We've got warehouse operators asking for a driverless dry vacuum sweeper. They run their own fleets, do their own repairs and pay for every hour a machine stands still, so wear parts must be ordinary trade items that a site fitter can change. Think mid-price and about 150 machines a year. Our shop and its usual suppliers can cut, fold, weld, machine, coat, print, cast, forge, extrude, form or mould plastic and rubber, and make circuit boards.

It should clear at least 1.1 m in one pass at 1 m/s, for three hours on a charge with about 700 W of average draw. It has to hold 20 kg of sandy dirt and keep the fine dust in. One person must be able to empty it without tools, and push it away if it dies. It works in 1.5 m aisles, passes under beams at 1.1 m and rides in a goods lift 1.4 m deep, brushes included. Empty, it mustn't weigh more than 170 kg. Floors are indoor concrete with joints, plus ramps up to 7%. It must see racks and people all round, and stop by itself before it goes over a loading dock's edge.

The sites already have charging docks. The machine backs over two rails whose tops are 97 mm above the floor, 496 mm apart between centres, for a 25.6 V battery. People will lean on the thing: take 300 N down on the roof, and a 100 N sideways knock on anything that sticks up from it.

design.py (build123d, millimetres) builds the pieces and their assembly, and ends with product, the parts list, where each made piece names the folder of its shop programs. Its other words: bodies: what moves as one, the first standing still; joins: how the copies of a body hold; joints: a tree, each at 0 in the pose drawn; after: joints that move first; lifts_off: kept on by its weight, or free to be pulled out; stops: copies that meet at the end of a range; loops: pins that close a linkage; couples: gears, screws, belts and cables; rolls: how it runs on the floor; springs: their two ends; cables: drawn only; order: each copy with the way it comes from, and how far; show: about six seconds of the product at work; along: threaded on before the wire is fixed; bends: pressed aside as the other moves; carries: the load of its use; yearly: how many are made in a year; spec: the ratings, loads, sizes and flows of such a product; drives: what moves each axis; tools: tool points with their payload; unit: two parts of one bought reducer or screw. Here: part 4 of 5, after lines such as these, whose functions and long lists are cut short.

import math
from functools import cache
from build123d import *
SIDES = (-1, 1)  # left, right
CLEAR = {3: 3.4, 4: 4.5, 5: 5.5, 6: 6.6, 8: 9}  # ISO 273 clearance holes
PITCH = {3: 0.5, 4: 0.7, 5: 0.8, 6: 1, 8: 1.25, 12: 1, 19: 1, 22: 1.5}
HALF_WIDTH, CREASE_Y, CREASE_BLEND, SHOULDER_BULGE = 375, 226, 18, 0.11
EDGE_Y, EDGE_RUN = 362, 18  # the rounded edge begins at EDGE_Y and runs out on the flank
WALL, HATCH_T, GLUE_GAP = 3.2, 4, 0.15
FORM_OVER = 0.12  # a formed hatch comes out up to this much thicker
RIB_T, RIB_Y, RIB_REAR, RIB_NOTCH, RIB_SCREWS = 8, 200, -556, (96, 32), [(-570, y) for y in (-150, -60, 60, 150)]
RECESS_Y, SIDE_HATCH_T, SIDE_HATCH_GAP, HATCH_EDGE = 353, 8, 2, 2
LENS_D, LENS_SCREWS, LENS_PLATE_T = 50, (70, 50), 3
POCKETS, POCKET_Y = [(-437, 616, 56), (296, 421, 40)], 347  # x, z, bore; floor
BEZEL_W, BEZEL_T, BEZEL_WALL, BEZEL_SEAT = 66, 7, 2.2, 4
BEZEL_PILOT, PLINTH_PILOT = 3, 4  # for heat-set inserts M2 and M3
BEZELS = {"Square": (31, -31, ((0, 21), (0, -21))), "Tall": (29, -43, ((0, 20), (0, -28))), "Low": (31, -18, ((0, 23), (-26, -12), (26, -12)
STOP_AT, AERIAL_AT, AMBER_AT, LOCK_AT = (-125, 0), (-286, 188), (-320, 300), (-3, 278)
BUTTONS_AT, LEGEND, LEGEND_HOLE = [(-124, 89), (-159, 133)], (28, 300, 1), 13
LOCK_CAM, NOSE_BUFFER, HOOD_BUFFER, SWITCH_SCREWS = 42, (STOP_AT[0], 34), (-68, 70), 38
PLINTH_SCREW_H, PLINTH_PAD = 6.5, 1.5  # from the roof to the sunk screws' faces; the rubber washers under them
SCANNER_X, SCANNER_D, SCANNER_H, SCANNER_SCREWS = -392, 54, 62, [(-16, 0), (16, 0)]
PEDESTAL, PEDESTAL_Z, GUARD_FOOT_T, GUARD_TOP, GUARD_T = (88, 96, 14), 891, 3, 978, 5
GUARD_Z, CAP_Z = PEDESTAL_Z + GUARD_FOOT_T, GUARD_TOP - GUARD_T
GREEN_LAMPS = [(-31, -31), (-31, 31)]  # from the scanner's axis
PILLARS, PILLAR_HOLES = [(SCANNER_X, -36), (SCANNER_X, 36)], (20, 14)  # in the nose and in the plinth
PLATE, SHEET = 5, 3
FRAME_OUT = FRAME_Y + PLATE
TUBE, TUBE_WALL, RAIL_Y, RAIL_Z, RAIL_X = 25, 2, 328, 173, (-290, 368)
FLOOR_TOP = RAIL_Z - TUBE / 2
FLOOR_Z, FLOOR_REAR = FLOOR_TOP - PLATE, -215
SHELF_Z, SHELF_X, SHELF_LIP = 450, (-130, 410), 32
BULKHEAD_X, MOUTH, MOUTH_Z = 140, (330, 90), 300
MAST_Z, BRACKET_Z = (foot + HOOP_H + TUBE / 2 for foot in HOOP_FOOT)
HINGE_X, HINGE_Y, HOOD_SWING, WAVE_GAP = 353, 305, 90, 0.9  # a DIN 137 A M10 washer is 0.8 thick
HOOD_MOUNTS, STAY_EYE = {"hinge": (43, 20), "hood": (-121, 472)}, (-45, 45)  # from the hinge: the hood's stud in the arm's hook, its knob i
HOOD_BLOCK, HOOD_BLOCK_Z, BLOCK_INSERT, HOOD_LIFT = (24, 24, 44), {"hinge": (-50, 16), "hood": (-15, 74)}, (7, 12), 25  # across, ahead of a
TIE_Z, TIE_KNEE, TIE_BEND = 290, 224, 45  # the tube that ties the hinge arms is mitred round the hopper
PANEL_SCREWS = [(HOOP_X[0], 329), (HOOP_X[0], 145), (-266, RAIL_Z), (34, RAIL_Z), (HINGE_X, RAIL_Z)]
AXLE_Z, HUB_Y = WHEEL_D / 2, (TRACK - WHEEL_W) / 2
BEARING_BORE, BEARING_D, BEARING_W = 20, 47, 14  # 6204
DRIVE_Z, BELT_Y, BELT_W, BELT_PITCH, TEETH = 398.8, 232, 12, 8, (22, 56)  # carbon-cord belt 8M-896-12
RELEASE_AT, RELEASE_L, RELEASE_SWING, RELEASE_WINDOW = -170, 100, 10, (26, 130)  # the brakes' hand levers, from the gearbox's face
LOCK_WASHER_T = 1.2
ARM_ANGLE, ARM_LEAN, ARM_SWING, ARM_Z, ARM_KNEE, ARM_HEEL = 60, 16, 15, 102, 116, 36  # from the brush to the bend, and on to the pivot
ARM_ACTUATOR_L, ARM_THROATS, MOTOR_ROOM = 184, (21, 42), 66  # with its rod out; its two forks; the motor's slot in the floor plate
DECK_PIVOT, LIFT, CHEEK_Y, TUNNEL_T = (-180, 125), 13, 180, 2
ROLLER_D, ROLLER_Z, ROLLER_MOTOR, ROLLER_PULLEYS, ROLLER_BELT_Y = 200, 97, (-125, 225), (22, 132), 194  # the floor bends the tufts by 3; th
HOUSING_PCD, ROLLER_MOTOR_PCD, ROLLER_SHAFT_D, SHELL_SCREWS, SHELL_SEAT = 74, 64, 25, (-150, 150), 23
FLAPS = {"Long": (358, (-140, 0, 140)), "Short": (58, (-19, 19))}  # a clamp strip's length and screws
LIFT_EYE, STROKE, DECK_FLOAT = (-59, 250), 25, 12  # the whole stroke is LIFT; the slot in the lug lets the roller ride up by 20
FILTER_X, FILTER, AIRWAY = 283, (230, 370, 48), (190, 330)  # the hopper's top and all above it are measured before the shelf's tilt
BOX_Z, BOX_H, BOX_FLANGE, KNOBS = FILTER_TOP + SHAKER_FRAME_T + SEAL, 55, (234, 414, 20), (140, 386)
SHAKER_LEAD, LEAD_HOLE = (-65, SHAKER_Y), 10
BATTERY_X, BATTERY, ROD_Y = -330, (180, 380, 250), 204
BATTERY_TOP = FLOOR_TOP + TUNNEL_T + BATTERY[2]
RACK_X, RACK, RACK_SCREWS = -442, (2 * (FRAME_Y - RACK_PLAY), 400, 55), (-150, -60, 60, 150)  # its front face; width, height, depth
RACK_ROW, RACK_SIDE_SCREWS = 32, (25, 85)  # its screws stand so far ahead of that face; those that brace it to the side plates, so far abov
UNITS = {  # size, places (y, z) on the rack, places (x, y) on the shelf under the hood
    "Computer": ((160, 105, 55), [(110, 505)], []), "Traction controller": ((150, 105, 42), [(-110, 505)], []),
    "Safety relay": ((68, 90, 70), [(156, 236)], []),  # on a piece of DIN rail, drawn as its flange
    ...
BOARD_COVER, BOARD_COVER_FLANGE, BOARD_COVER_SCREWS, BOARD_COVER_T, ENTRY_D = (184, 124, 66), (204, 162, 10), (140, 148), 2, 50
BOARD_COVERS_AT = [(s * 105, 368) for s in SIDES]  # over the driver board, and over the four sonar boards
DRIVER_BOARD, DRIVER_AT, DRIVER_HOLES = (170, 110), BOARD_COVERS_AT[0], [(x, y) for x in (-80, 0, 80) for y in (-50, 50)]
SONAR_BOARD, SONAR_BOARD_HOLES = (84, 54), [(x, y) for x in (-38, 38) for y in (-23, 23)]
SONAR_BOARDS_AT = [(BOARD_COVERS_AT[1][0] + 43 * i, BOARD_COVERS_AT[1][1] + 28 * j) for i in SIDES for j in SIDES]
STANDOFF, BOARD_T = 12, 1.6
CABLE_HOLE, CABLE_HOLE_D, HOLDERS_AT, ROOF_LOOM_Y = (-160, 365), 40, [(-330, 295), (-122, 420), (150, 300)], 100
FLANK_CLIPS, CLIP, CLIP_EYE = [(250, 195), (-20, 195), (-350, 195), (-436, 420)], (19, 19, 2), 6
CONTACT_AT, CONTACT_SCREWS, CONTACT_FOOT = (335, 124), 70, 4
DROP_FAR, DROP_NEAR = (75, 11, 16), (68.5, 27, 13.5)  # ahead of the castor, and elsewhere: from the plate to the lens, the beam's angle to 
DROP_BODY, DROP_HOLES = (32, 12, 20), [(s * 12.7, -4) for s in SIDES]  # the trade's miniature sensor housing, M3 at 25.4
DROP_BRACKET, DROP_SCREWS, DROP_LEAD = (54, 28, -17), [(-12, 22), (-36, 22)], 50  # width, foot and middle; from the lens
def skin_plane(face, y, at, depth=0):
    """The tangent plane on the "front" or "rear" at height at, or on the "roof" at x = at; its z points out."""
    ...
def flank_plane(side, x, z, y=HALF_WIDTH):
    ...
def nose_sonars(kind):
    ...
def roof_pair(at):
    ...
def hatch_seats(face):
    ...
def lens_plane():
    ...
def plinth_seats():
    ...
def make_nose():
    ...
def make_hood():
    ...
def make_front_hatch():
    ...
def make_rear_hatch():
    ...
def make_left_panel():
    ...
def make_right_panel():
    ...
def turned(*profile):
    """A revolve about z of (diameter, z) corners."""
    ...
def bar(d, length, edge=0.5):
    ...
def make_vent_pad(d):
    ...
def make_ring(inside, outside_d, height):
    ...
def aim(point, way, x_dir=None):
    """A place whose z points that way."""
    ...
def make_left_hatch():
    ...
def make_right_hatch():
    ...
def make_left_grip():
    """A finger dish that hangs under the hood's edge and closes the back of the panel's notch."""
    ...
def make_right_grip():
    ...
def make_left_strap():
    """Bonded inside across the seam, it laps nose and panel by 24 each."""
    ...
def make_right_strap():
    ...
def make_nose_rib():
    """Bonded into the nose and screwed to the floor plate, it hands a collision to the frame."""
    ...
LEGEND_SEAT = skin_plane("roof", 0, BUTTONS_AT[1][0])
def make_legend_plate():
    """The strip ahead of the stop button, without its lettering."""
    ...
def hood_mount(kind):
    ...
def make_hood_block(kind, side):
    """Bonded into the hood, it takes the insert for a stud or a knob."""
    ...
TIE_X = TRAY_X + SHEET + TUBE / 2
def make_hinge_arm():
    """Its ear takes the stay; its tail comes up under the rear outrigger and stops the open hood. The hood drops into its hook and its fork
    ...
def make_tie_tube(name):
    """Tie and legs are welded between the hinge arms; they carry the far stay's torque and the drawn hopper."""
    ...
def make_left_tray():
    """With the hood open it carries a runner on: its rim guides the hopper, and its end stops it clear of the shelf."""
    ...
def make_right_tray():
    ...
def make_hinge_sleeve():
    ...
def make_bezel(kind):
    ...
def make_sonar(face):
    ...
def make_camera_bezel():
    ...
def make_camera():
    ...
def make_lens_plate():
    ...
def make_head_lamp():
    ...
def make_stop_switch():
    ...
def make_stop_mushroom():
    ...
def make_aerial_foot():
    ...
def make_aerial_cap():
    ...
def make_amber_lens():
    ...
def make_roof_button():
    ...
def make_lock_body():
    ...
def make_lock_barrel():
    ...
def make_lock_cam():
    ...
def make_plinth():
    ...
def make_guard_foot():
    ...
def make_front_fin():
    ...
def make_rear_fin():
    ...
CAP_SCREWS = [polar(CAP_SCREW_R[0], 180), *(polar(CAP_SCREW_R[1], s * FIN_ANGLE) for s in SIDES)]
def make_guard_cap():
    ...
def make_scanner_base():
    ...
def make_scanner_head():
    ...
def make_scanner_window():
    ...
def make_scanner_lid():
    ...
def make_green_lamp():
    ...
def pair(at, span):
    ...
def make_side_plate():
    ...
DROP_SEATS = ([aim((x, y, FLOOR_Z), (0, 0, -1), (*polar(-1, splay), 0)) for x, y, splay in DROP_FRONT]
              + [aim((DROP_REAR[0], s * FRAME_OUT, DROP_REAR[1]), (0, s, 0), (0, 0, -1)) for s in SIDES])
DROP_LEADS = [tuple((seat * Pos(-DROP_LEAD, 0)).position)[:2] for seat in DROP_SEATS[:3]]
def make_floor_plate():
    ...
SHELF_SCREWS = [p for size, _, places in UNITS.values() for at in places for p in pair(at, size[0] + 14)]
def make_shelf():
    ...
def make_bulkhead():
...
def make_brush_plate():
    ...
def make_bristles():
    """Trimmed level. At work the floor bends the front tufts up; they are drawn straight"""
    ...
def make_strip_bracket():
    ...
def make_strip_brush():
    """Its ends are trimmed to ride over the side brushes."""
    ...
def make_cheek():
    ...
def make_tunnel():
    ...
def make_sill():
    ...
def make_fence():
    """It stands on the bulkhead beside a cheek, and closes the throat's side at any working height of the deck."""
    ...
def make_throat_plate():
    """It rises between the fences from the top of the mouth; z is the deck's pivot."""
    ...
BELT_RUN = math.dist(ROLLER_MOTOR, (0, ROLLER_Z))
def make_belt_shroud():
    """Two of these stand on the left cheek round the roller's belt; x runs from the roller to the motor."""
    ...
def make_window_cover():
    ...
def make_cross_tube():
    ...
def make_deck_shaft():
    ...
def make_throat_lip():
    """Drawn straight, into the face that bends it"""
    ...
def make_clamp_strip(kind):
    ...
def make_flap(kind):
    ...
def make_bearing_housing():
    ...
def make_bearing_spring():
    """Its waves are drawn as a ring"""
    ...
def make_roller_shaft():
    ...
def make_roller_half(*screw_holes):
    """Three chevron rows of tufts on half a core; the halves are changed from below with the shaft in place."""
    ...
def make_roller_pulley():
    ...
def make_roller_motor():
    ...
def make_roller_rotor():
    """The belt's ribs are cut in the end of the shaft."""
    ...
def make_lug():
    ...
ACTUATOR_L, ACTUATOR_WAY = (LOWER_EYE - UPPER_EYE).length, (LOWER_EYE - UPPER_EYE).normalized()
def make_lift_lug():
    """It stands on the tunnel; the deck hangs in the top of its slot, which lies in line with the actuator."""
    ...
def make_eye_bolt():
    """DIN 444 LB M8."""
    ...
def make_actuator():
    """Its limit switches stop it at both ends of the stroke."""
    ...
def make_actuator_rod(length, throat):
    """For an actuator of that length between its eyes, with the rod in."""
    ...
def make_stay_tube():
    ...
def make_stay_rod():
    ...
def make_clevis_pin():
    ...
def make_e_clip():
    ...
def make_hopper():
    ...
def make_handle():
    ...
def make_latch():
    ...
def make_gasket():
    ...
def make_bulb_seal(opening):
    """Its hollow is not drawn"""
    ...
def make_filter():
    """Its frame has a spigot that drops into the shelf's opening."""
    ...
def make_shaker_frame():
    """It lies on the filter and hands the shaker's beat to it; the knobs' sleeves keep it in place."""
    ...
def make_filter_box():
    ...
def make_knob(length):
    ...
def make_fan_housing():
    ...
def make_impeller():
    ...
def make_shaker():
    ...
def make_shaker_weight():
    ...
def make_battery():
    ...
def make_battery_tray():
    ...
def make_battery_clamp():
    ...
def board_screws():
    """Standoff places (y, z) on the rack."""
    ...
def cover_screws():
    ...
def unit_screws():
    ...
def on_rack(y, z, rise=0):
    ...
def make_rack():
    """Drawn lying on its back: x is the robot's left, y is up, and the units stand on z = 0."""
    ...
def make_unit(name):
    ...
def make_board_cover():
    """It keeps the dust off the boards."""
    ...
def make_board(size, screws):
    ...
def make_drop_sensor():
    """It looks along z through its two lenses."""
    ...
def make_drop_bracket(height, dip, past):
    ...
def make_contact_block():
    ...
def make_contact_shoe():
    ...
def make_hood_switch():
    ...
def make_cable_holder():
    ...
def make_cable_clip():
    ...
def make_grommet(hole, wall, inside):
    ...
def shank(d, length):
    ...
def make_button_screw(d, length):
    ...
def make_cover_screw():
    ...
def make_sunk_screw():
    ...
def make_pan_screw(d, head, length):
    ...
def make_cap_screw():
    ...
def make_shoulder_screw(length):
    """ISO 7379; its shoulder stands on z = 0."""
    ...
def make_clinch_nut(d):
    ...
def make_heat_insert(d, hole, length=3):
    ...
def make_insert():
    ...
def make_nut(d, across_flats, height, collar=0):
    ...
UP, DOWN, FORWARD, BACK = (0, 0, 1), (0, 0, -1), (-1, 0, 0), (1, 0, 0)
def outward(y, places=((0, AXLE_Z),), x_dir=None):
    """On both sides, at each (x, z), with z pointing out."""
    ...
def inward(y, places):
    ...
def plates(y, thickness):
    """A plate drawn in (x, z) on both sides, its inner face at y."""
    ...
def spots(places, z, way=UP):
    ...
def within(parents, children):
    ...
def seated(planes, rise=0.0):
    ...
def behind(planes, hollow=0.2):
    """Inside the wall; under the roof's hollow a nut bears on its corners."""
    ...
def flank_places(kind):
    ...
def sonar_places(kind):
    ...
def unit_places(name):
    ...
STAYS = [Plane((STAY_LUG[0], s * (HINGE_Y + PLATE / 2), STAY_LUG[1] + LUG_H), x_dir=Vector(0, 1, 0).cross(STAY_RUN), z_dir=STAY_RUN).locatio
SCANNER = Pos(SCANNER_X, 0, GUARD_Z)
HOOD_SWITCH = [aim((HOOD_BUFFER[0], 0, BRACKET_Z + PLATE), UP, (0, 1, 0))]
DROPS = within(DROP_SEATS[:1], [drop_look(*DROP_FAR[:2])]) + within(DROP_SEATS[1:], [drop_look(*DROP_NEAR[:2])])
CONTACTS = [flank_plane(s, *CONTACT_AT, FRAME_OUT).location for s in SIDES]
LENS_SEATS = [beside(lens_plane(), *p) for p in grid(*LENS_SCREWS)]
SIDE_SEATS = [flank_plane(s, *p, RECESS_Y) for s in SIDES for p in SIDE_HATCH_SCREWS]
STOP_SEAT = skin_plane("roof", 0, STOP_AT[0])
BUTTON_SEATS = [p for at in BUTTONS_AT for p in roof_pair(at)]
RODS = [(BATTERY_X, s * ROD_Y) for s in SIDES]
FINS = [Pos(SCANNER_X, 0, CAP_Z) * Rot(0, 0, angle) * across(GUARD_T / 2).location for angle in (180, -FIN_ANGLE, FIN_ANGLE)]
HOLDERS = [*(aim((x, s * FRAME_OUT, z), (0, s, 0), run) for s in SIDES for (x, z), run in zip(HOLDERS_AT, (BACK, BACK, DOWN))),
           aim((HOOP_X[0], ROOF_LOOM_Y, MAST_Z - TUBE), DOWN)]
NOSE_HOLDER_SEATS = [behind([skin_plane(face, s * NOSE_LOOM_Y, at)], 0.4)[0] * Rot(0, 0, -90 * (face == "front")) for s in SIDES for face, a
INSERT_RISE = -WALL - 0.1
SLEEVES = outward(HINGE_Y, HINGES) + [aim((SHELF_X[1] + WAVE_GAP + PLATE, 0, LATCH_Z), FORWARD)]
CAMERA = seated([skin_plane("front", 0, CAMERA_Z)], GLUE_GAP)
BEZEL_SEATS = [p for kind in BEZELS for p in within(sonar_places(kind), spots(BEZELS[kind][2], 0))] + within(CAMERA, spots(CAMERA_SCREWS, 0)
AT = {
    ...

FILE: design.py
    "Battery tray": [Pos(BATTERY_X, 0, FLOOR_TOP)],
    "Battery": [Pos(BATTERY_X, 0, FLOOR_TOP + TUNNEL_T)],
    "Battery clamp": [Pos(BATTERY_X, 0, BATTERY_TOP)],
    "Battery rod": spots(RODS, BATTERY_TOP + 14),
    "Rod nut": spots(RODS, FLOOR_Z, DOWN),
    "Battery nut": spots(RODS, BATTERY_TOP + SHEET),
    "Rack": [on_rack(0, FLOOR_TOP)],
    "Rack screw": spots([(RACK_X - RACK_ROW, y) for y in RACK_SCREWS], FLOOR_TOP + SHEET)
                  + [aim((RACK_X - RACK_ROW, s * (RACK[0] / 2 - SHEET), FLOOR_TOP + z), (0, -s, 0)) for s in SIDES for z in RACK_SIDE_SCREWS],
    "Computer": unit_places("Computer"),
    "Traction controller": unit_places("Traction controller"),
    "Safety relay": unit_places("Safety relay"),
    "Contactor": unit_places("Contactor"),
    "Main fuse": unit_places("Main fuse"),
    "Logic fuse": unit_places("Logic fuse"),
    "Board fuse": unit_places("Board fuse"),
    "Isolator": unit_places("Isolator"),
    "Charge diode": unit_places("Charge diode"),
    "Sounder": unit_places("Sounder"),
    "Shell plug": unit_places("Shell plug"),
    "Roof plug": unit_places("Roof plug"),
    "Rack nut": [on_rack(*p, -SHEET) * Rot(180, 0, 0) for p in unit_screws() + cover_screws()],
    "Unit nut": spots(SHELF_SCREWS, SHELF_Z, DOWN),
    "Unit screw": [on_rack(*p, 3) for p in unit_screws()] + spots(SHELF_SCREWS, SHELF_Z + SHEET + 3),
    "Standoff": [on_rack(*p, -SHEET) for p in board_screws()],
    "Driver board": [on_rack(*DRIVER_AT, STANDOFF - SHEET)],
    "Sonar board": [on_rack(*p, STANDOFF - SHEET) for p in SONAR_BOARDS_AT],
    "Board screw": [on_rack(*p, STANDOFF - SHEET + BOARD_T) for p in board_screws()],
    "Board cover": [on_rack(*p) for p in BOARD_COVERS_AT],
    "Cover grommet": [on_rack(*p, BOARD_COVER[2] + BOARD_COVER_T) for p in BOARD_COVERS_AT],
    "Board cover screw": [on_rack(*p, BOARD_COVER_T) for p in cover_screws()],
    "Long drop bracket": DROP_SEATS[:1],
    "Drop bracket": DROP_SEATS[1:],
    "Drop sensor": DROPS,
    "Sensor screw": within(DROPS, [aim((x, -DROP_BODY[1] / 2, z), (0, -1, 0)) for x, z in DROP_HOLES]),
    "Drop washer": within(DROP_SEATS, spots(DROP_SCREWS, SHEET)),
    "Drop screw": within(DROP_SEATS, spots(DROP_SCREWS, SHEET + 0.8)),
    "Contact block": CONTACTS,
    "Contact shoe": CONTACTS,
    "Contact screw": within(CONTACTS, spots(pair((0, 0), CONTACT_SCREWS), CONTACT_FOOT)),
    "Hood switch": HOOD_SWITCH,
    "Switch screw": within(HOOD_SWITCH, spots(pair((0, 0), SWITCH_SCREWS), 3)),
    "Hood magnet": behind([skin_plane("roof", 0, HOOD_BUFFER[0])], 0.1),
    "Buffer": [Pos(skin_plane("roof", y, x, WALL).origin) for x, y in BUFFERS],
    "Buffer nut": spots(BUFFERS, BRACKET_Z + PLATE),
    "Cable holder": HOLDERS,
    "Nose holder": NOSE_HOLDER_SEATS,
    "Cable clip": inward(HALF_WIDTH - WALL, FLANK_CLIPS),
    "Grommet": outward(FRAME_OUT, [CABLE_HOLE]),
    "Floor grommet": spots(DROP_LEADS, FLOOR_TOP),
    "Nose": [Pos()],
    "Left panel": [Pos()],
    "Right panel": [Pos()],
    "Left strap": [Pos()],
    "Right strap": [Pos()],
    "Nose rib": [Pos(0, 0, FLOOR_TOP)],
    "Rib insert": spots(RIB_SCREWS, FLOOR_TOP + RIB_T + 1),
    "Rib washer": spots(RIB_SCREWS, FLOOR_Z, DOWN),
    "Rib screw": spots(RIB_SCREWS, FLOOR_Z - 3, DOWN),
    "Panel screw": outward(HALF_WIDTH, PANEL_SCREWS),
    "Left grip": [Pos()],
    "Right grip": [Pos()],
    "Left hatch": [flank_plane(-1, 0, 0, RECESS_Y).location],
    "Right hatch": [flank_plane(1, 0, 0, RECESS_Y).location],
    "Side insert": seated(SIDE_SEATS, INSERT_RISE),
    "Front vent pad": seated([flank_plane(s, *POCKETS[0][:2], POCKET_Y) for s in SIDES]),
    "Rear vent pad": seated([flank_plane(s, *POCKETS[1][:2], POCKET_Y) for s in SIDES]),
    "Side screw": seated(SIDE_SEATS, SIDE_HATCH_T),
    "Front hatch": [Pos()],
    "Front insert": seated(hatch_seats("front") + LENS_SEATS, INSERT_RISE),
    "Front screw": seated(hatch_seats("front"), HATCH_T + FORM_OVER) + seated(LENS_SEATS, LENS_PLATE_T),
    "Hood": [Pos()],
    "Rear hatch": [Pos()],
    "Rear insert": seated(hatch_seats("rear"), INSERT_RISE),
    "Rear screw": seated(hatch_seats("rear"), HATCH_T + FORM_OVER),
    "Left hinge block": [Pos()],
    "Right hinge block": [Pos()],
    "Left hood block": [Pos()],
    "Right hood block": [Pos()],
    "Hinge arm": within(plates(HINGE_Y, PLATE), [Pos(HINGE_X, RAIL_Z)]),
    "Stay tube": STAYS,
    "Stay rod": STAYS,
    "Hood tie": [Pos(TIE_X, -TIE_KNEE, TIE_Z) * Rot(0, 0, 90)],
    "Tie leg": [Pos(TIE_X, s * TIE_KNEE, TIE_Z) * Rot(90 - 90 * s, 0, 90 + TIE_BEND) for s in SIDES],
    "Left tray": [Pos()],
    "Right tray": [Pos()],
    "Block insert": outward(HINGE_Y, [hood_mount(kind) for kind in HOOD_MOUNTS]),
    "Hood stud": outward(HINGE_Y, [hood_mount("hinge")]),
    "Hood knob": outward(HINGE_Y + PLATE, [hood_mount("hood")]),
    "Hinge sleeve": SLEEVES,
    "Wave washer": within(SLEEVES, [Pos(0, 0, PLATE + 0.2)]),
    "Sleeve screw": within(SLEEVES, spots([(0, 0)], -2.3, DOWN)),
    "Lock body": seated(roof_pair(LOCK_AT)),
    "Lock barrel": seated(roof_pair(LOCK_AT)),
    "Lock cam": seated(roof_pair(LOCK_AT)),
    "Lock backing": behind(roof_pair(LOCK_AT), 0.35),
    "Lock nut": behind(roof_pair(LOCK_AT), 2.35),
    "Square bezel": seated(nose_sonars("Square")),
    "Square flank bezel": flank_places("Square"),
    "Tall bezel": seated(nose_sonars("Tall")),
    "Tall flank bezel": flank_places("Tall"),
    "Low bezel": seated(nose_sonars("Low")),
    "Low flank bezel": flank_places("Low"),
    "Sonar": sonar_places("Square") + sonar_places("Tall"),
    "Floor sonar": sonar_places("Low"),
    "Bezel insert": BEZEL_SEATS,
    "Bezel screw": within(BEZEL_SEATS, [Pos(0, 0, BEZEL_SEAT)]),
    "Camera bezel": CAMERA,
    "Camera": CAMERA,
    "Lens plate": seated([lens_plane()]),
    "Head lamp": seated([lens_plane()]),
    "Stop switch": seated([STOP_SEAT]),
    "Stop mushroom": seated([STOP_SEAT]),
    "Large nut": behind([lens_plane()], 0) + behind([STOP_SEAT]),
    "Aerial foot": seated(roof_pair(AERIAL_AT)),
    "Aerial cap": seated(roof_pair(AERIAL_AT)),
    "Amber lamp": seated(roof_pair(AMBER_AT)),
    "Amber lens": seated(roof_pair(AMBER_AT)),
    "Legend plate": seated([LEGEND_SEAT], 0.1),
    "Roof button": seated(BUTTON_SEATS[:2]) + seated(BUTTON_SEATS[2:], LEGEND[2] + 0.1),
    "Small nut": behind(roof_pair(AERIAL_AT) + roof_pair(AMBER_AT) + BUTTON_SEATS),
    "Plinth spacer": seated(plinth_seats()),
    "Plinth": [Pos()],
    "Plinth insert": seated(plinth_seats()),
    "Plinth screw": seated(plinth_seats(), PLINTH_SCREW_H),
    "Guard foot": [Pos(SCANNER_X, 0, PEDESTAL_Z)],
    "Front fin": FINS[:1],
    "Rear fin": FINS[1:],
    "Guard cap": [Pos(SCANNER_X, 0, CAP_Z)],
    "Guard screw": spots(PILLARS, GUARD_Z),
    "Cap screw": within([Pos(SCANNER_X, 0)], spots(CAP_SCREWS, GUARD_TOP)),
    "Scanner base": [SCANNER],
    "Scanner head": [SCANNER],
    "Scanner window": [SCANNER],
    "Scanner lid": [SCANNER],
    "Scanner screw": within([SCANNER], spots(SCANNER_SCREWS, -GUARD_FOOT_T, DOWN)),
    "Green lamp": [SCANNER * Pos(at) * Rot(0, 0, s * 135) for s, at in zip(SIDES, GREEN_LAMPS)],
}


def copies(name, piece):
    return [place * piece for place in AT[name]]


if __name__ == "__main__":
    assembly = Compound(children=[
        *copies("Side plate", make_side_plate()),  # Side plate
        *copies("Floor plate", make_floor_plate()),  # Floor plate
        *copies("Shelf", make_shelf()),  # Shelf
        *copies("Bulkhead", make_bulkhead()),  # Bulkhead
        *copies("Fence", make_fence()),  # Fence
        *copies("Throat plate", make_throat_plate()),  # Throat plate
        *copies("Runner", make_runner()),  # Runner
        *copies("Outrigger", make_outrigger()),  # Outrigger
        *copies("Rail", make_rail()),  # Rail
        *copies("Front hoop", make_front_hoop()),  # Front hoop
        *copies("Rear hoop", make_rear_hoop()),  # Rear hoop
        *copies("Panel post", make_panel_post()),  # Panel post
        *copies("Tail foot", make_tail_foot()),  # Tail foot

        *copies("Mast plate", make_mast_plate()),  # Mast plate
        *copies("Pillar", make_pillar()),  # Pillar
        *copies("Roof bracket", make_roof_bracket()),  # Roof bracket
        *copies("Nip bar", make_nip_bar()),  # Nip bar
        *copies("Pan lug", make_pan_lug()),  # Pan lug
        *copies("Stub axle", make_stub_axle()),  # Stub axle
        *copies("Axle screw", make_cap_screw()),  # Axle screw
        *copies("Wheel hub", make_wheel_hub()),  # Wheel hub
        *copies("Tyre", make_tyre()),  # Tyre
        *copies("Wheel bearing inner", make_ring(BEARING_BORE, 28.6, BEARING_W)),  # Wheel bearing inner
        *copies("Wheel bearing outer", make_ring(28.8, BEARING_D, BEARING_W)),  # Wheel bearing outer
        *copies("Bearing spacer", make_bearing_spacer()),  # Bearing spacer
        *copies("Wheel pulley", make_wheel_pulley()),  # Wheel pulley
        *copies("Pulley screw", make_button_screw(5, 55)),  # Pulley screw
        *copies("Drive belt", make_belt(tip_d(TEETH[1]), tip_d(TEETH[0]), DRIVE_Z - AXLE_Z, BELT_W)),  # Drive belt
        *copies("Drive pulley", make_drive_pulley()),  # Drive pulley
        *copies("Gearbox", make_gearbox()),  # Gearbox
        *copies("Gearbox output", make_gearbox_output()),  # Gearbox output
        *copies("Wheel stator", make_wheel_stator()),  # Wheel stator
        *copies("Wheel rotor", make_wheel_rotor()),  # Wheel rotor
        *copies("Wheel brake", make_wheel_brake()),  # Wheel brake
        *copies("Wheel encoder", make_wheel_encoder()),  # Wheel encoder
        *copies("Release lever", make_release_lever()),  # Release lever
        *copies("Gearbox washer", make_ring(6.4, 12, 1.6)),  # Gearbox washer
        *copies("Gearbox screw", make_button_screw(6, 16)),  # Gearbox screw
        *copies("Pulley key", make_key(6, 16)),  # Pulley key
        *copies("End washer", make_end_washer()),  # End washer
        *copies("End lock", make_ring(8.4, 13, LOCK_WASHER_T)),  # End lock
        *copies("End screw", make_button_screw(8, 20)),  # End screw
        *copies("Belt guard", make_belt_guard()),  # Belt guard
        *copies("Window cover", make_window_cover()),  # Window cover
        *copies("Belt pan", make_belt_pan()),  # Belt pan
        *copies("Belt guard screw", make_button_screw(4, 6)),  # Belt guard screw
        *copies("Castor seat", make_castor_seat()),  # Castor seat
        *copies("Castor plate", make_castor_plate()),  # Castor plate
        *copies("Castor fork", make_castor_fork()),  # Castor fork
        *copies("Castor wheel", make_castor_wheel()),  # Castor wheel
        *copies("Castor stud", turned((0, 0), (8, 0), (8, 19.4), (6.8, 20), (0, 20))),  # Castor stud
        *copies("Castor nut", make_nut(8, 13, 6.8, 2.4)),  # Castor nut
        *copies("Pivot bracket", make_pivot_bracket()),  # Pivot bracket
        *copies("Anchor bracket", make_anchor_bracket()),  # Anchor bracket
        *copies("Brush arm", make_brush_arm()),  # Brush arm
        *copies("Arm boss", make_arm_boss()),  # Arm boss
        *copies("Arm lever", make_arm_lever()),  # Arm lever
        *copies("Bush", make_bush()),  # Bush
        *copies("Arm pin", make_arm_pin()),  # Arm pin
        *copies("Arm screw", make_button_screw(8, 20)),  # Arm screw
        *copies("Spring post", make_spring_post()),  # Spring post
        *copies("Arm spring", make_arm_spring()),  # Arm spring
        *copies("Arm actuator", make_arm_actuator()),  # Arm actuator
        *copies("Arm actuator rod", make_actuator_rod(ARM_ACTUATOR_L - STROKE, ARM_THROATS[1])),  # Arm actuator rod
        *copies("Brush motor", make_brush_motor()),  # Brush motor
        *copies("Brush shaft", make_brush_shaft()),  # Brush shaft
        *copies("Brush motor screw", make_button_screw(5, 12)),  # Brush motor screw
        *copies("Brush key", make_key(4, 18)),  # Brush key
        *copies("Brush hub", make_brush_hub()),  # Brush hub
        *copies("Hub washer", make_ring(5.3, 20, 1.5)),  # Hub washer
        *copies("Hub lock", make_ring(5.3, 9, 1)),  # Hub lock
        *copies("Hub screw", make_button_screw(5, 12)),  # Hub screw
        *copies("Brush plate", make_brush_plate()),  # Brush plate
        *copies("Bristles", make_bristles()),  # Bristles
        *copies("Brush washer", make_ring(6.4, 17, 3)),  # Brush washer
        *copies("Brush screw", make_button_screw(6, 16)),  # Brush screw
        *copies("Strip bracket", make_strip_bracket()),  # Strip bracket
        *copies("Bracket screw", make_button_screw(4, 6)),  # Bracket screw
        *copies("Strip brush", make_strip_brush()),  # Strip brush
        *copies("Strip nut", make_clinch_nut(4)),  # Strip nut
        *copies("Strip screw", make_button_screw(4, 12)),  # Strip screw
        *copies("Cheek", make_cheek()),  # Cheek
        *copies("Tunnel", make_tunnel()),  # Tunnel
        *copies("Sill", make_sill()),  # Sill
        *copies("Cross tube", make_cross_tube()),  # Cross tube
        *copies("Lug", make_lug()),  # Lug
        *copies("Lift lug", make_lift_lug()),  # Lift lug
        *copies("Belt shroud", make_belt_shroud()),  # Belt shroud
        *copies("Deck shaft", make_deck_shaft()),  # Deck shaft
        *copies("Deck screw", make_button_screw(8, 20)),  # Deck screw
        *copies("Long flap", make_flap("Long")),  # Long flap
        *copies("Throat lip", make_throat_lip()),  # Throat lip
        *copies("Short flap", make_flap("Short")),  # Short flap
        *copies("Long strip", make_clamp_strip("Long")),  # Long strip
        *copies("Short strip", make_clamp_strip("Short")),  # Short strip
        *copies("Flap nut", make_clinch_nut(4)),  # Flap nut
        *copies("Flap screw", make_button_screw(4, 12)),  # Flap screw
        *copies("Lower roller half", make_roller_half((CLEAR[6], 0, SHELL_SEAT), (12, SHELL_SEAT, 46))),  # Lower roller half
        *copies("Upper roller half", make_roller_half((6, 0, 25))),  # Upper roller half
        *copies("Roller screw", make_button_screw(6, 45)),  # Roller screw
        *copies("Roller shaft", make_roller_shaft()),  # Roller shaft
        *copies("Bearing housing", make_bearing_housing()),  # Bearing housing
        *copies("Roller bearing inner", make_ring(BEARING_BORE, 28.6, BEARING_W)),  # Roller bearing inner
        *copies("Roller bearing outer", make_ring(28.8, BEARING_D, BEARING_W)),  # Roller bearing outer
        *copies("Bearing spring", make_bearing_spring()),  # Bearing spring
        *copies("Housing nut", make_clinch_nut(5)),  # Housing nut
        *copies("Housing screw", make_button_screw(5, 14)),  # Housing screw
        *copies("Roller pulley", make_roller_pulley()),  # Roller pulley
        *copies("Roller motor", make_roller_motor()),  # Roller motor
        *copies("Roller rotor", make_roller_rotor()),  # Roller rotor
        *copies("Roller motor screw", make_button_screw(5, 12)),  # Roller motor screw
        *copies("Roller belt", make_belt(*ROLLER_PULLEYS[::-1], BELT_RUN, 12)),  # Roller belt
        *copies("Eye bolt", make_eye_bolt()),  # Eye bolt
        *copies("Eye nut", make_nut(8, 13, 6.8)),  # Eye nut
        *copies("Actuator", make_actuator()),  # Actuator
        *copies("Actuator rod", make_actuator_rod(ACTUATOR_L, DECK_FLOAT + 15)),  # Actuator rod
        *copies("Clevis pin", make_clevis_pin()),  # Clevis pin
        *copies("E clip", make_e_clip()),  # E clip
        *copies("Mouth gasket", make_bulb_seal(MOUTH)),  # Mouth gasket
        *copies("Hopper gasket", make_bulb_seal(AIRWAY)),  # Hopper gasket
        *copies("Top gasket", make_gasket()),  # Top gasket
        *copies("Hopper", make_hopper()),  # Hopper
        *copies("Handle", make_handle()),  # Handle
        *copies("Handle insert", make_insert()),  # Handle insert
        *copies("Handle screw", make_button_screw(6, 16)),  # Handle screw
        *copies("Latch", make_latch()),  # Latch
        *copies("Filter", make_filter()),  # Filter
        *copies("Shaker frame", make_shaker_frame()),  # Shaker frame
        *copies("Filter box", make_filter_box()),  # Filter box
        *copies("Knob sleeve", make_ring(6.4, 12, BOX_Z - SHELF_Z - SHEET)),  # Knob sleeve
        *copies("Knob", make_knob(80)),  # Knob
        *copies("Shelf nut", make_clinch_nut(6)),  # Shelf nut
        *copies("Fan housing", make_fan_housing()),  # Fan housing
        *copies("Impeller", make_impeller()),  # Impeller
        *copies("Fan screw", make_button_screw(4, 12)),  # Fan screw
        *copies("Fan washer", make_ring(4.3, 9, 0.8)),  # Fan washer
        *copies("Fan nut", make_nut(4, 7, 3.2, 1.8)),  # Fan nut
        *copies("Box grommet", make_grommet(LEAD_HOLE, WALL, 5)),  # Box grommet
        *copies("Shaker", make_shaker()),  # Shaker
        *copies("Shaker weight", make_shaker_weight()),  # Shaker weight
        *copies("Shaker nut", make_clinch_nut(4)),  # Shaker nut
        *copies("Shaker screw", make_button_screw(4, 10)),  # Shaker screw
        *copies("Battery tray", make_battery_tray()),  # Battery tray
        *copies("Battery", make_battery()),  # Battery
        *copies("Battery clamp", make_battery_clamp()),  # Battery clamp
        *copies("Battery rod", turned(*shank(6, 280), (0, 0))),  # Battery rod
        *copies("Rod nut", make_nut(6, 10, 5.2)),  # Rod nut
        *copies("Battery nut", make_nut(6, 10, 5.2, 1.8)),  # Battery nut
        *copies("Rack", make_rack()),  # Rack
        *copies("Rack screw", make_button_screw(5, 8)),  # Rack screw
        *copies("Computer", make_unit("Computer")),  # Computer
        *copies("Traction controller", make_unit("Traction controller")),  # Traction controller
        *copies("Safety relay", make_unit("Safety relay")),  # Safety relay
        *copies("Contactor", make_unit("Contactor")),  # Contactor
        *copies("Main fuse", make_unit("Main fuse")),  # Main fuse
        *copies("Logic fuse", make_unit("Logic fuse")),  # Logic fuse
        *copies("Board fuse", make_unit("Board fuse")),  # Board fuse
        *copies("Isolator", make_unit("Isolator")),  # Isolator
        *copies("Charge diode", make_unit("Charge diode")),  # Charge diode
        *copies("Sounder", make_unit("Sounder")),  # Sounder
        *copies("Shell plug", make_unit("Shell plug")),  # Shell plug
        *copies("Roof plug", make_unit("Roof plug")),  # Roof plug
        *copies("Rack nut", make_clinch_nut(4)),  # Rack nut
        *copies("Unit nut", make_clinch_nut(4)),  # Unit nut
        *copies("Unit screw", make_button_screw(4, 8)),  # Unit screw
        *copies("Standoff", make_ring(3, 4.2, STANDOFF)),  # Standoff
        *copies("Driver board", make_board(DRIVER_BOARD, DRIVER_HOLES)),  # Driver board
        *copies("Sonar board", make_board(SONAR_BOARD, SONAR_BOARD_HOLES)),  # Sonar board
        *copies("Board screw", make_button_screw(3, 6)),  # Board screw
        *copies("Board cover", make_board_cover()),  # Board cover
        *copies("Cover grommet", make_grommet(ENTRY_D, BOARD_COVER_T, ENTRY_D - 5)),  # Cover grommet
        *copies("Board cover screw", make_button_screw(4, 8)),  # Board cover screw
        *copies("Long drop bracket", make_drop_bracket(*DROP_FAR)),  # Long drop bracket
        *copies("Drop bracket", make_drop_bracket(*DROP_NEAR)),  # Drop bracket
        *copies("Drop sensor", make_drop_sensor()),  # Drop sensor
        *copies("Sensor screw", make_button_screw(3, 16)),  # Sensor screw
        *copies("Drop washer", make_ring(4.3, 9, 0.8)),  # Drop washer
        *copies("Drop screw", make_button_screw(4, 8)),  # Drop screw
        *copies("Contact block", make_contact_block()),  # Contact block
        *copies("Contact shoe", make_contact_shoe()),  # Contact shoe
        *copies("Contact screw", make_button_screw(4, 8)),  # Contact screw
        *copies("Hood switch", make_hood_switch()),  # Hood switch
        *copies("Switch screw", make_button_screw(4, 8)),  # Switch screw
        *copies("Hood magnet", bar(15, 8)),  # Hood magnet
        *copies("Buffer", make_buffer()),  # Buffer
        *copies("Buffer nut", make_nut(5, 8, 4.7)),  # Buffer nut
        *copies("Cable holder", make_cable_holder()),  # Cable holder
        *copies("Nose holder", make_cable_holder()),  # Nose holder
        *copies("Cable clip", make_cable_clip()),  # Cable clip
        *copies("Grommet", make_grommet(CABLE_HOLE_D, PLATE, CABLE_HOLE_D - 5)),  # Grommet
        *copies("Floor grommet", make_grommet(LEAD_HOLE, PLATE, 5)),  # Floor grommet
        *copies("Nose", make_nose()),  # Nose
        *copies("Left panel", make_left_panel()),  # Left panel
        *copies("Right panel", make_right_panel()),  # Right panel
        *copies("Left strap", make_left_strap()),  # Left strap
        *copies("Right strap", make_right_strap()),  # Right strap
        *copies("Nose rib", make_nose_rib()),  # Nose rib
        *copies("Rib insert", make_insert()),  # Rib insert
        *copies("Rib washer", make_ring(6.4, 17, 3)),  # Rib washer
        *copies("Rib screw", make_button_screw(6, 20)),  # Rib screw
        *copies("Panel screw", make_cover_screw()),  # Panel screw
        *copies("Left grip", make_left_grip()),  # Left grip
        *copies("Right grip", make_right_grip()),  # Right grip
        *copies("Left hatch", make_left_hatch()),  # Left hatch
        *copies("Right hatch", make_right_hatch()),  # Right hatch
        *copies("Side insert", make_insert()),  # Side insert
        *copies("Front vent pad", make_vent_pad(POCKETS[0][2] - 1)),  # Front vent pad
        *copies("Rear vent pad", make_vent_pad(POCKETS[1][2] - 1)),  # Rear vent pad
        *copies("Side screw", make_cover_screw()),  # Side screw
        *copies("Front hatch", make_front_hatch()),  # Front hatch
        *copies("Front insert", make_insert()),  # Front insert
        *copies("Front screw", make_cover_screw()),  # Front screw
        *copies("Hood", make_hood()),  # Hood
        *copies("Rear hatch", make_rear_hatch()),  # Rear hatch
        *copies("Rear insert", make_insert()),  # Rear insert
        *copies("Rear screw", make_cover_screw()),  # Rear screw
        *copies("Left hinge block", make_hood_block("hinge", -1)),  # Left hinge block
        *copies("Right hinge block", make_hood_block("hinge", 1)),  # Right hinge block
        *copies("Left hood block", make_hood_block("hood", -1)),  # Left hood block
        *copies("Right hood block", make_hood_block("hood", 1)),  # Right hood block
        *copies("Hinge arm", make_hinge_arm()),  # Hinge arm
        *copies("Stay tube", make_stay_tube()),  # Stay tube
        *copies("Stay rod", make_stay_rod()),  # Stay rod
        *copies("Hood tie", make_tie_tube("Hood tie")),  # Hood tie
        *copies("Tie leg", make_tie_tube("Tie leg")),  # Tie leg
        *copies("Left tray", make_left_tray()),  # Left tray
        *copies("Right tray", make_right_tray()),  # Right tray
        *copies("Block insert", make_heat_insert(6, *BLOCK_INSERT)),  # Block insert
        *copies("Hood stud", make_shoulder_screw(10)),  # Hood stud
        *copies("Hood knob", make_knob(16)),  # Hood knob
        *copies("Hinge sleeve", make_hinge_sleeve()),  # Hinge sleeve
        *copies("Wave washer", make_ring(10.5, 20, 0.5)),  # Wave washer
        *copies("Sleeve screw", make_button_screw(6, 16)),  # Sleeve screw
        *copies("Lock body", make_lock_body()),  # Lock body
        *copies("Lock barrel", make_lock_barrel()),  # Lock barrel
        *copies("Lock cam", make_lock_cam()),  # Lock cam
        *copies("Lock backing", make_ring(19.5, 44, 2)),  # Lock backing
        *copies("Lock nut", make_nut(19, 22, 4)),  # Lock nut
        *copies("Square bezel", make_bezel("Square")),  # Square bezel
        *copies("Square flank bezel", make_bezel("Square")),  # Square flank bezel
        *copies("Tall bezel", make_bezel("Tall")),  # Tall bezel
        *copies("Tall flank bezel", make_bezel("Tall")),  # Tall flank bezel
        *copies("Low bezel", make_bezel("Low")),  # Low bezel
        *copies("Low flank bezel", make_bezel("Low")),  # Low flank bezel
        *copies("Sonar", make_sonar(BEZEL_T)),  # Sonar
        *copies("Floor sonar", make_sonar(4.5)),  # Floor sonar
        *copies("Bezel insert", make_heat_insert(2, BEZEL_PILOT)),  # Bezel insert
        *copies("Bezel screw", make_pan_screw(2, 4, 8)),  # Bezel screw
        *copies("Camera bezel", make_camera_bezel()),  # Camera bezel
        *copies("Camera", make_camera()),  # Camera
        *copies("Lens plate", make_lens_plate()),  # Lens plate
        *copies("Head lamp", make_head_lamp()),  # Head lamp
        *copies("Stop switch", make_stop_switch()),  # Stop switch
        *copies("Stop mushroom", make_stop_mushroom()),  # Stop mushroom
        *copies("Large nut", make_nut(22, 27, 5)),  # Large nut
        *copies("Aerial foot", make_aerial_foot()),  # Aerial foot
        *copies("Aerial cap", make_aerial_cap()),  # Aerial cap
        *copies("Amber lamp", make_aerial_foot()),  # Amber lamp
        *copies("Amber lens", make_amber_lens()),  # Amber lens
        *copies("Legend plate", make_legend_plate()),  # Legend plate
        *copies("Roof button", make_roof_button()),  # Roof button
        *copies("Small nut", make_nut(12, 18, 6)),  # Small nut
        *copies("Plinth spacer", make_ring(3.2, 7, PLINTH_PAD)),  # Plinth spacer
        *copies("Plinth", make_plinth()),  # Plinth
        *copies("Plinth insert", make_heat_insert(3, PLINTH_PILOT)),  # Plinth insert
        *copies("Plinth screw", make_sunk_screw()),  # Plinth screw
        *copies("Guard foot", make_guard_foot()),  # Guard foot
        *copies("Front fin", make_front_fin()),  # Front fin
        *copies("Rear fin", make_rear_fin()),  # Rear fin
        *copies("Guard cap", make_guard_cap()),  # Guard cap
        *copies("Guard screw", make_button_screw(5, 12)),  # Guard screw
        *copies("Cap screw", make_sunk_screw()),  # Cap screw
        *copies("Scanner base", make_scanner_base()),  # Scanner base
        *copies("Scanner head", make_scanner_head()),  # Scanner head
        *copies("Scanner window", make_scanner_window()),  # Scanner window
        *copies("Scanner lid", make_scanner_lid()),  # Scanner lid
        *copies("Scanner screw", make_sunk_screw()),  # Scanner screw
        *copies("Green lamp", make_green_lamp()),  # Green lamp
    ])


# ---------------------------------------------------------------- the product

STEEL, FRAME_PAINT, GUARD_PAINT = "mild steel S235", "dark grey paint", "#272d3c paint"
SHELL, HATCH_BLUE = "#31374b plastic", "#2c3140 plastic"
WHEEL_DRIVE = "brushless motor 24 V 250 W with planetary gearbox 10:1, 2 Nm spring-applied brake with latching hand release, and 1024-line encoder"
BRUSH_DRIVE = "DC motor 24 V 60 W with flat spur gearbox 33:1"
ROLLER_MOTOR_NAME = "DC motor 24 V 300 W 3000 rpm with 5PJ pulley"
LIFT_DRIVE = "self-locking linear actuator 24 V 20 W, 500 N, stroke 25, with limit switches"
ARM_DRIVE = "self-locking linear actuator 24 V 10 W, 200 N, stroke 25, IP65, with limit switches"
FAN, SHAKER = "radial fan with its motor and outlet guard 24 V 150 W", "vibration motor 24 V 20 W"
STAY = "telescopic lid stay with friction brake 300 N, 156 to 252 long"
CASTOR, SIDE_BRUSH = "swivel castor 80 x 26, polyurethane, 150 kg, with thread guards", "side brush 600 mm (24 inch), polypropylene bristles"
LOCK, CONTACT = "quarter-turn cam lock M19, long grip", "spring-loaded charging contact 60 A, stroke 14"
STOP, AERIAL, AMBER = "emergency stop switch 22 mm, two break contacts", "stub aerial 2.4 GHz, M12", "amber LED indicator 24 V 0.5 W, M12"
BULB_SEAL = "self-adhesive hollow D seal 21 x 17, closed-cell EPDM sponge"
LIDAR, BEARING = "360 degree laser scanner 24 V 3 W with its motor and two stop-field outputs", "sealed ball bearing 6204 2RS"


def made(folder, material, finish):
    return {"folder": folder, "material": material, "finish": finish}


def bought(name, finish=None, grams=None, **more):
    return {key: value for key, value in dict(bought=name, finish=finish, grams=grams, **more).items() if value}


def stud(d, start, end):
    return {"male": True, "d": d, "pitch": PITCH[d], "from": [0, 0, start], "to": [0, 0, end]}


def tapped_holes(d, start, end, places=((0, 0),)):
    return [{"male": False, "d": d, "pitch": PITCH[d], "from": [*p, start], "to": [*p, end]} for p in places]


COVER_SCREW = bought("socket screw M6x16 with flat 17 mm head", "stainless steel", 6, threads=[stud(6, 0, -16)])
INSERT = bought("flanged knurled press-in insert M6", "brass", 4, threads=tapped_holes(6, WALL - 0.4, -7))
SHELL_THREADS = [{"male": False, "d": 6, "pitch": PITCH[6], "from": [ROLLER_SHAFT_D / 2, 0, z], "to": [25, 0, z]} for z in SHELL_SCREWS]


def every(*names):
    return [f"{name}-{k + 1}" for name in names for k in range(len(AT[name]))]


def half(n, *names):
    """The copies on the left (n = 1) or the right (2)."""
    return [copy for name in names for copy in every(name)[(n - 1) * len(AT[name]) // 2:n * len(AT[name]) // 2]]


def point(copy, *local):
    name, _, number = copy.rpartition("-")
    return (AT[name][int(number) - 1] * Pos(*local)).position


def way(copy, local=UP):
    return point(copy, *local) - point(copy)


def put(what, direction=None, travel=60):
    """One step; without a direction, each copy comes along its own z."""
    what = [what] if isinstance(what, str) else what
    if direction and not isinstance(direction, int):
        return [{"put": what, "from": list(direction), "travel": travel}]
    ways = {}
    for copy in what:
        ways.setdefault(tuple(round(v, 5) for v in way(copy) * (direction or 1)), []).append(copy)
    return [{"put": same, "from": list(along), "travel": travel} for along, same in ways.items()]


def group(name, first, *steps):
    return [{"group": name, "steps": [{"put": [first] if isinstance(first, str) else first}, *(s for step in steps for s in step)]}]


def joined(how, *pairs):
    return [[a, b, how] for many, b in pairs for a in ([many] if isinstance(many, str) else many)]


def hinge(name, on, copy, axis=None, **more):
    return {"name": name, "type": "hinge", "on": on, "moves": name, "at": point(copy), "axis": axis or way(copy), **more}


def slide(name, on, copy, axis=None, **more):
    return {**hinge(name, on, copy, axis, **more), "type": "slide"}


def drive(joint, fixed, moving, rated, peak, speed, **more):
    return {"joint": joint, "by": [fixed, moving], "rated": rated, "peak": peak, "speed": speed, **more}


HANDS = [(1, -1, "left"), (2, 1, "right")]
LEFT, RIGHT = (0, -1, 0), (0, 1, 0)
HOOD_BLOCKS = [f"{hand} {kind} block" for kind in HOOD_MOUNTS for hand in ("Left", "Right")]
BLOCK_INSERTS = list(zip(every("Block insert"), every(*HOOD_BLOCKS[::2], *HOOD_BLOCKS[1::2])))
BEZEL_NAMES = [*(f"{kind} {name}" for kind in BEZELS for name in ("bezel", "flank bezel")), "Camera bezel"]


def side_bodies(n, hand):
    return {f"{hand} wheel": half(n, "Wheel hub", "Tyre", "Wheel bearing outer", "Wheel pulley", "Pulley screw"),
            f"{hand} gearbox": [f"Gearbox output-{n}", f"Drive pulley-{n}", f"Pulley key-{n}", f"End washer-{n + 2}", f"End lock-{n + 2}",
                                f"End screw-{n + 2}"],
            f"{hand} rotor": [f"Wheel rotor-{n}"], f"{hand} release": [f"Release lever-{n}"],
            f"{hand} arm": half(n, "Brush arm", "Arm boss", "Arm lever", "Brush motor", "Brush motor screw") + [f"Spring post-{n}", f"Bush-{2 * n - 1}", f"Bush-{2 * n}"],
            f"{hand} brush": half(n, "Brush shaft", "Brush key", "Brush hub", "Hub washer", "Hub lock", "Hub screw", "Brush plate", "Bristles", "Brush washer",
                                  "Brush screw"),
            f"{hand} actuator": [f"Arm actuator-{n}"], f"{hand} ram": [f"Arm actuator rod-{n}", f"Clevis pin-{2 * n + 6}", f"E clip-{2 * n + 6}"],
            f"{hand} lock": half(n, "Lock barrel", "Lock cam"), f"{hand} stay": [f"Stay tube-{n}"], f"{hand} stay rod": [f"Stay rod-{n}"]}


BODIES = {
    "frame": ["Floor plate-1"], **side_bodies(1, "left"), **side_bodies(2, "right"),
    "castor swivel": ["Castor fork-1"],
    "castor wheel": ["Castor wheel-1"],
    "deck": every("Cheek", "Tunnel", "Sill", "Lift lug", "Belt shroud", "Cross tube", "Long flap", "Throat lip", "Short flap", "Long strip", "Short strip",
                  "Flap nut", "Flap screw", "Bearing housing", "Roller bearing outer", "Bearing spring", "Housing nut", "Housing screw",
                  "Roller motor", "Roller motor screw", "Roller belt") + ["Bush-5", "Bush-6"],
    "roller": every("Lower roller half", "Upper roller half", "Roller screw", "Roller shaft", "Roller bearing inner", "Roller pulley") + ["Pulley key-3",
            "End washer-5", "End lock-5", "End screw-5"],
    "roller rotor": ["Roller rotor-1"], "actuator": ["Actuator-1"], "ram": ["Actuator rod-1", "Clevis pin-2", "E clip-2"],
    "fan": ["Impeller-1"], "shaker": ["Shaker weight-1"], "scanner": ["Scanner head-1"],
    "hood": every("Hood", "Rear hatch", "Rear insert", "Rear screw", *HOOD_BLOCKS, "Block insert", "Hood stud", "Hood knob", "Hinge arm", "Hood tie", "Tie leg",
                  "Left tray", "Right tray", "Lock body", "Lock backing", "Lock nut", "Hood magnet", "Left grip", "Right grip")
            + [f"{name}-{n}" for name in ("Clevis pin", "E clip") for n in (4, 6)],
    "latch": ["Latch-1"], "hopper": every("Hopper", "Handle", "Handle insert", "Handle screw"),
}


HOOP_HOLDER = every("Cable holder")[-1]
FLAP_WALLS = [wall for kind, walls in (("Long", every("Tunnel", "Sill")), ("Short", every("Cheek"))) for wall in walls for _ in 2 * FLAPS[kind][1]]


def plate_holders(n):
    """On a side plate, from the front."""
    return every("Cable holder")[(n - 1) * len(HOLDERS_AT):n * len(HOLDERS_AT)]


def side_joins(n, hand):
    plate, posts, riggers, panel = f"Side plate-{n}", half(n, "Panel post"), half(n, "Outrigger"), f"{hand.title()} panel-1"
    return [*joined("weld", (["Floor plate-1", "Shelf-1", "Bulkhead-1", f"Runner-{n}", *riggers, *half(n, "Nip bar", "Pan lug")], plate),
                    ([*riggers[1:], *posts[2:], "Rear hoop-1", f"Tail foot-{n}"], f"Rail-{n}"),  # MIG
                    ([riggers[0], *posts[:2]], "Front hoop-1"), ([f"Brush arm-{n}", f"Arm lever-{n}"], f"Arm boss-{n}"), (f"Spring post-{n}", f"Arm lever-{n}"),
                    (half(n, "Pivot bracket", "Anchor bracket"), "Floor plate-1"), (f"Spring post-{n + 2}", f"Anchor bracket-{n}"),
                    (f"Lug-{n}", riggers[1]), (["Bulkhead-1", "Throat plate-1"], f"Fence-{n}"),
                    ([f"Tie leg-{n}", f"{hand.title()} tray-1"], "Hood tie-1"), (f"Tie leg-{n}", f"Hinge arm-{n}"),
                    (["Tunnel-1", "Sill-1", "Cross tube-1"], f"Cheek-{n}")),
            *joined("press", (half(n, "Tyre", "Wheel bearing outer"), f"Wheel hub-{n}"), ([f"Bush-{2 * n - 1}", f"Bush-{2 * n}"], f"Arm boss-{n}"),
                    (f"Bush-{n + 4}", "Cross tube-1"),
                    (f"Roller bearing inner-{n}", "Roller shaft-1"), (half(n, "Side insert"), panel),
                    (f"Grommet-{n}", plate),
                    (half(n, "Housing nut"), f"Cheek-{n}")),
            *joined("glue", (["Nose-1", f"{hand.title()} strap-1"], panel), (f"{hand.title()} strap-1", "Nose-1"), (f"{hand.title()} grip-1", "Hood-1"),
                    (plate_holders(n), plate), (half(n, "Nose holder"), "Nose-1"), (half(n, "Cable clip", "Front vent pad", "Rear vent pad"), panel))]


def cover_under(copy):
    y = point(copy).Y
    return "Nose-1" if abs(y) < EDGE_Y else "Left panel-1" if y < 0 else "Right panel-1"


def side_joints(n, s, hand):
    return [hinge(f"{hand} wheel", "frame", f"Wheel hub-{n}", LEFT), hinge(f"{hand} gearbox", "frame", f"Gearbox-{n}", LEFT),
            hinge(f"{hand} rotor", "frame", f"Gearbox-{n}", LEFT),
            hinge(f"{hand} release", "frame", f"Release lever-{n}", (s, 0, 0), at=point(f"Release lever-{n}", 0, 0, RELEASE_AT), range=[0, RELEASE_SWING],
                  holds_by=[f"Wheel brake-{n}", f"Release lever-{n}"]),
            hinge(f"{hand} arm", "frame", f"Arm boss-{n}", way(f"Arm boss-{n}") * s, range=[0, ARM_SWING]),
            hinge(f"{hand} brush", f"{hand} arm", f"Brush shaft-{n}", (0, 0, s)),
            hinge(f"{hand} actuator", "frame", f"Arm actuator-{n}", way(f"Arm boss-{n}")), slide(f"{hand} ram", f"{hand} actuator", f"Arm actuator-{n}"),
            hinge(f"{hand} stay", "frame", f"Stay tube-{n}", RIGHT), slide(f"{hand} stay rod", f"{hand} stay", f"Stay tube-{n}"),
            # The wafers that keep the barrel from turning are not drawn
            hinge(f"{hand} lock", "hood", f"Lock body-{n}", way(f"Lock body-{n}") * s, range=[0, 90], holds_by=[f"Lock body-{n}", f"Lock barrel-{n}"])]


def shaft_end(n):
    return put(f"End washer-{n}") + put(f"End lock-{n}") + put(f"End screw-{n}")


def pinned(numbers, *onward):
    return [{"put": [f"Clevis pin-{n}" for n in numbers], "path": [[0, -30, 0], *onward]},
            *put([f"E clip-{n}" for n in numbers], way(f"E clip-{numbers[0]}", FORWARD), 15)]


def frame_steps():
    steps = [{"put": ["Floor plate-1"]}, *group("castor seat", "Castor seat-1", put(every("Castor stud"), UP)), *put("@castor seat", DOWN),
             *put(every("Pivot bracket", "Anchor bracket"), DOWN), *put(every("Spring post")[2:]),
             *group("bulkhead", "Bulkhead-1", put(every("Fence"), FORWARD), put("Throat plate-1", UP, 100)),
             *put(every("Side plate"), UP, 100), *put("@bulkhead", UP, 360), *put(every("Runner"), BACK, 280),
             *group("shelf", "Shelf-1", put(every("Shelf nut", "Unit nut"), 1, 20)), *put("@shelf", UP)]
    for n, s, _ in HANDS:
        steps += put(half(n, "Outrigger", "Nip bar", "Pan lug"), (0, s, 0)) + put(f"Rail-{n}", (0, s, 0)) + put(f"Lug-{n}", UP) + put(f"Tail foot-{n}", DOWN)
    return [*steps, *put(["Front hoop-1", "Rear hoop-1"], UP, 350), *put(every("Panel post", "Mast plate", "Roof bracket")), *put(every("Pillar")),
            *put(["Mouth gasket-1", "Hopper gasket-1", "Top gasket-1"], 1, 20)]


def deck_steps():
    from_below = {"from": way("Tunnel-1", DOWN), "travel": 150}
    return [*group("roller shaft", "Roller shaft-1", *(put(half(n, "Roller bearing inner", "Roller bearing outer")) for n in (1, 2))),
            *group("right housing", "Bearing housing-2", put("Bearing spring-1", -1, 30)),
            *group("deck", "Tunnel-1", put("Cheek-1", LEFT), put("Sill-1", RIGHT), put("Cheek-2", RIGHT),
                   put(every("Belt shroud"), LEFT), put("Cross tube-1", LEFT, 450), put("Lift lug-1", UP),
                   put(every("Flap nut", "Housing nut"), 1, 20), put(["Bush-5", "Bush-6"], -1), put("Deck shaft-1", LEFT, 450), put("@roller shaft", LEFT, 450),
                   put("Bearing housing-1", LEFT), put("@right housing", RIGHT), put(every("Housing screw")),
                   [{"put": ["Upper roller half-1"], "turn": {"at": point("Roller shaft-1"), "axis": RIGHT, "angle": 180}, **from_below},
                    {"put": ["Lower roller half-1"], **from_below}], put(every("Roller screw")),
                   put(every("Long flap", "Throat lip")), put("Short flap-1", LEFT), put("Short flap-2", RIGHT),
                   put(every("Long strip", "Short strip")), put(every("Flap screw")),
                   put(["Roller motor-1", "Roller rotor-1"], RIGHT, 50), put(every("Roller motor screw")), put("Pulley key-3", way("Pulley key-3", BACK), 6),
                   put("Roller pulley-1"), shaft_end(5),
                   [{"put": ["Roller belt-1"], "in_place": "wound"}]),  # it is endless, and is stretched over the rim as the pulley turns
            *put("@deck", DOWN, 300), *put(every("Deck screw")),
            *group("eye bolt", "Eye bolt-1", put("Eye nut-1", UP)), *put("@eye bolt", DOWN, 40), *put("Eye nut-2"),
            *put(["Actuator-1", "Actuator rod-1"], FORWARD, 70), *pinned((1, 2)), *put("Window cover-1"),
            *({"put": [f"Belt guard-{n}"], "path": [[0, s * 42, 0], [60, 0, 10], [0, s * 100, 0]]} for n, s, _ in HANDS),
            *put(every("Belt pan"), DOWN), *put(every("Belt guard screw"))]

def wheel_steps(n, s, hand):
    inner, outer = half(n, "Wheel bearing inner"), half(n, "Wheel bearing outer")
    return [{"put": half(n, "Gearbox", "Gearbox output", "Wheel stator", "Wheel rotor", "Wheel brake", "Wheel encoder", "Release lever"),
             "path": [[0, -s * 30, 0], [0, 0, -340]]},
            *put(half(n, "Gearbox washer")), *put(half(n, "Gearbox screw")), *put(f"Pulley key-{n}", BACK, 15), *put(f"Drive pulley-{n}"), *shaft_end(n + 2),
            *group(f"{hand} wheel", f"Wheel hub-{n}", put(f"Tyre-{n}"), put([inner[0], outer[0]], -1), put(f"Bearing spacer-{n}"), put([inner[1], outer[1]]),
                   put(f"Wheel pulley-{n}", -1), put(half(n, "Pulley screw"), 1, 70),
                   put(f"Stub axle-{n}", -1, 80), shaft_end(n)),
            {"put": [f"@{hand} wheel"], "path": [[0, s * 8, 0], [0, 0, -220]]}, *put(half(n, "Axle screw")),
            {"put": [f"Drive belt-{n}"], "in_place": "wound"}]  # it is endless: it comes up with the wheel and is hooked over the lowered pulley


def arm_steps(n, s, hand):
    eye = lambda k: put(f"Clevis pin-{k}", -1, 30) + put(f"E clip-{k}", way(f"E clip-{k}", FORWARD), 15)
    return [*group(f"{hand} arm", f"Brush arm-{n}", put(f"Arm boss-{n}"), put(f"Arm lever-{n}", way(f"Arm boss-{n}")), put(f"Spring post-{n}"),
                   put([f"Bush-{2 * n - 1}", f"Bush-{2 * n}"], -1), put(half(n, "Brush motor", "Brush shaft")), put(half(n, "Brush motor screw")),
                   put(f"Brush key-{n}", way(f"Brush key-{n}", BACK), 20), put(f"Brush hub-{n}", DOWN), put(f"Hub washer-{n}", DOWN),
                   put(f"Hub lock-{n}", DOWN), put(f"Hub screw-{n}"), put(half(n, "Arm actuator", "Arm actuator rod"), -1), eye(2 * n + 6)),
            {"put": [f"@{hand} arm"], "path": [way(f"Arm actuator-{n}") * 29, [0, 0, -200]]},
            *put(f"Arm pin-{n}", -1), *put(f"Arm screw-{n}"), *eye(2 * n + 5),
            {"put": [f"Arm spring-{n}"], "path": [way(f"Arm spring-{n}", LEFT) * 18, way(f"Arm spring-{n}", BACK) * 40, [0, 0, -150]]}]


def drop_steps(n):
    bracket = every("Long drop bracket", "Drop bracket")[n - 1]
    return [*group(f"drop sensor {n}", bracket, put(f"Drop sensor-{n}", way(f"Drop sensor-{n}", LEFT), 20), put(every("Sensor screw")[2 * n - 2:2 * n], 1, 20)),
            *put(f"@drop sensor {n}", way(bracket), 15)]


def inside_steps():
    stack = way("Filter-1")
    return [*put(every("Castor plate", "Castor fork", "Castor wheel"), DOWN), *put(every("Castor nut"), 1, 20),
            *group("strip bracket", "Strip bracket-1", put(every("Strip nut"))), *put("@strip bracket", DOWN), *put(every("Bracket screw")),
            *(step for n in range(1, len(DROPS) + 1) for step in drop_steps(n)),
            *put(every("Floor grommet", "Contact block", "Contact shoe"), 1, 20),
            *(step for name in ("Drop washer", "Drop screw") for step in put(every(name)[:6], 1, 100) + put(every(name)[6:], 1, 20)),
            *put(every("Contact screw"), 1, 20), *put("Strip brush-1", DOWN), *put(every("Strip screw"), 1, 100),
            *put("Battery tray-1"), *put("Battery-1", UP, 150), *put(every("Battery rod")), *put("Battery clamp-1"), *put(every("Rod nut", "Battery nut")),
            *group("rack", "Rack-1", put(every("Standoff"), -1), put(every("Rack nut"))), *put("@rack", FORWARD, 160), *put(every("Rack screw")),
            *put(every(*UNITS, "Driver board", "Sonar board"), 1, 110), *put(every("Unit screw", "Board screw"), 1, 120),
            *put(every("Hood switch", "Cable holder", "Grommet")), *put(every("Switch screw", "Board cover")), *put(every("Cover grommet", "Board cover screw")),
            *(step for buffer, nut in zip(every("Buffer"), every("Buffer nut"))
              for step in group(buffer.lower(), buffer, put(nut, DOWN)) + put("@" + buffer.lower(), UP)),
            *group("filter box", "Filter box-1", put(["Fan housing-1", "Impeller-1", "Box grommet-1"]), put(every("Fan screw")), put(every("Fan washer")),
                   put(every("Fan nut")), put("Top gasket-2", -1)),
            *group("shaker", "Shaker frame-1", put(every("Shaker nut")), put(["Shaker-1", "Shaker weight-1"], stack), put(every("Shaker screw"))),
            *put(every("Filter", "Knob sleeve")), *put("@shaker", stack), *put("@filter box", stack), *put(every("Knob"), 1, 90)]


def stay_steps(n, s, hand):
    out = [[0, 0, 40], [0, s * 150, 0]]
    return [{"put": half(n, "Stay tube", "Stay rod"), "path": out}, *pinned((2 * n + 1, 2 * n + 2), *out)]
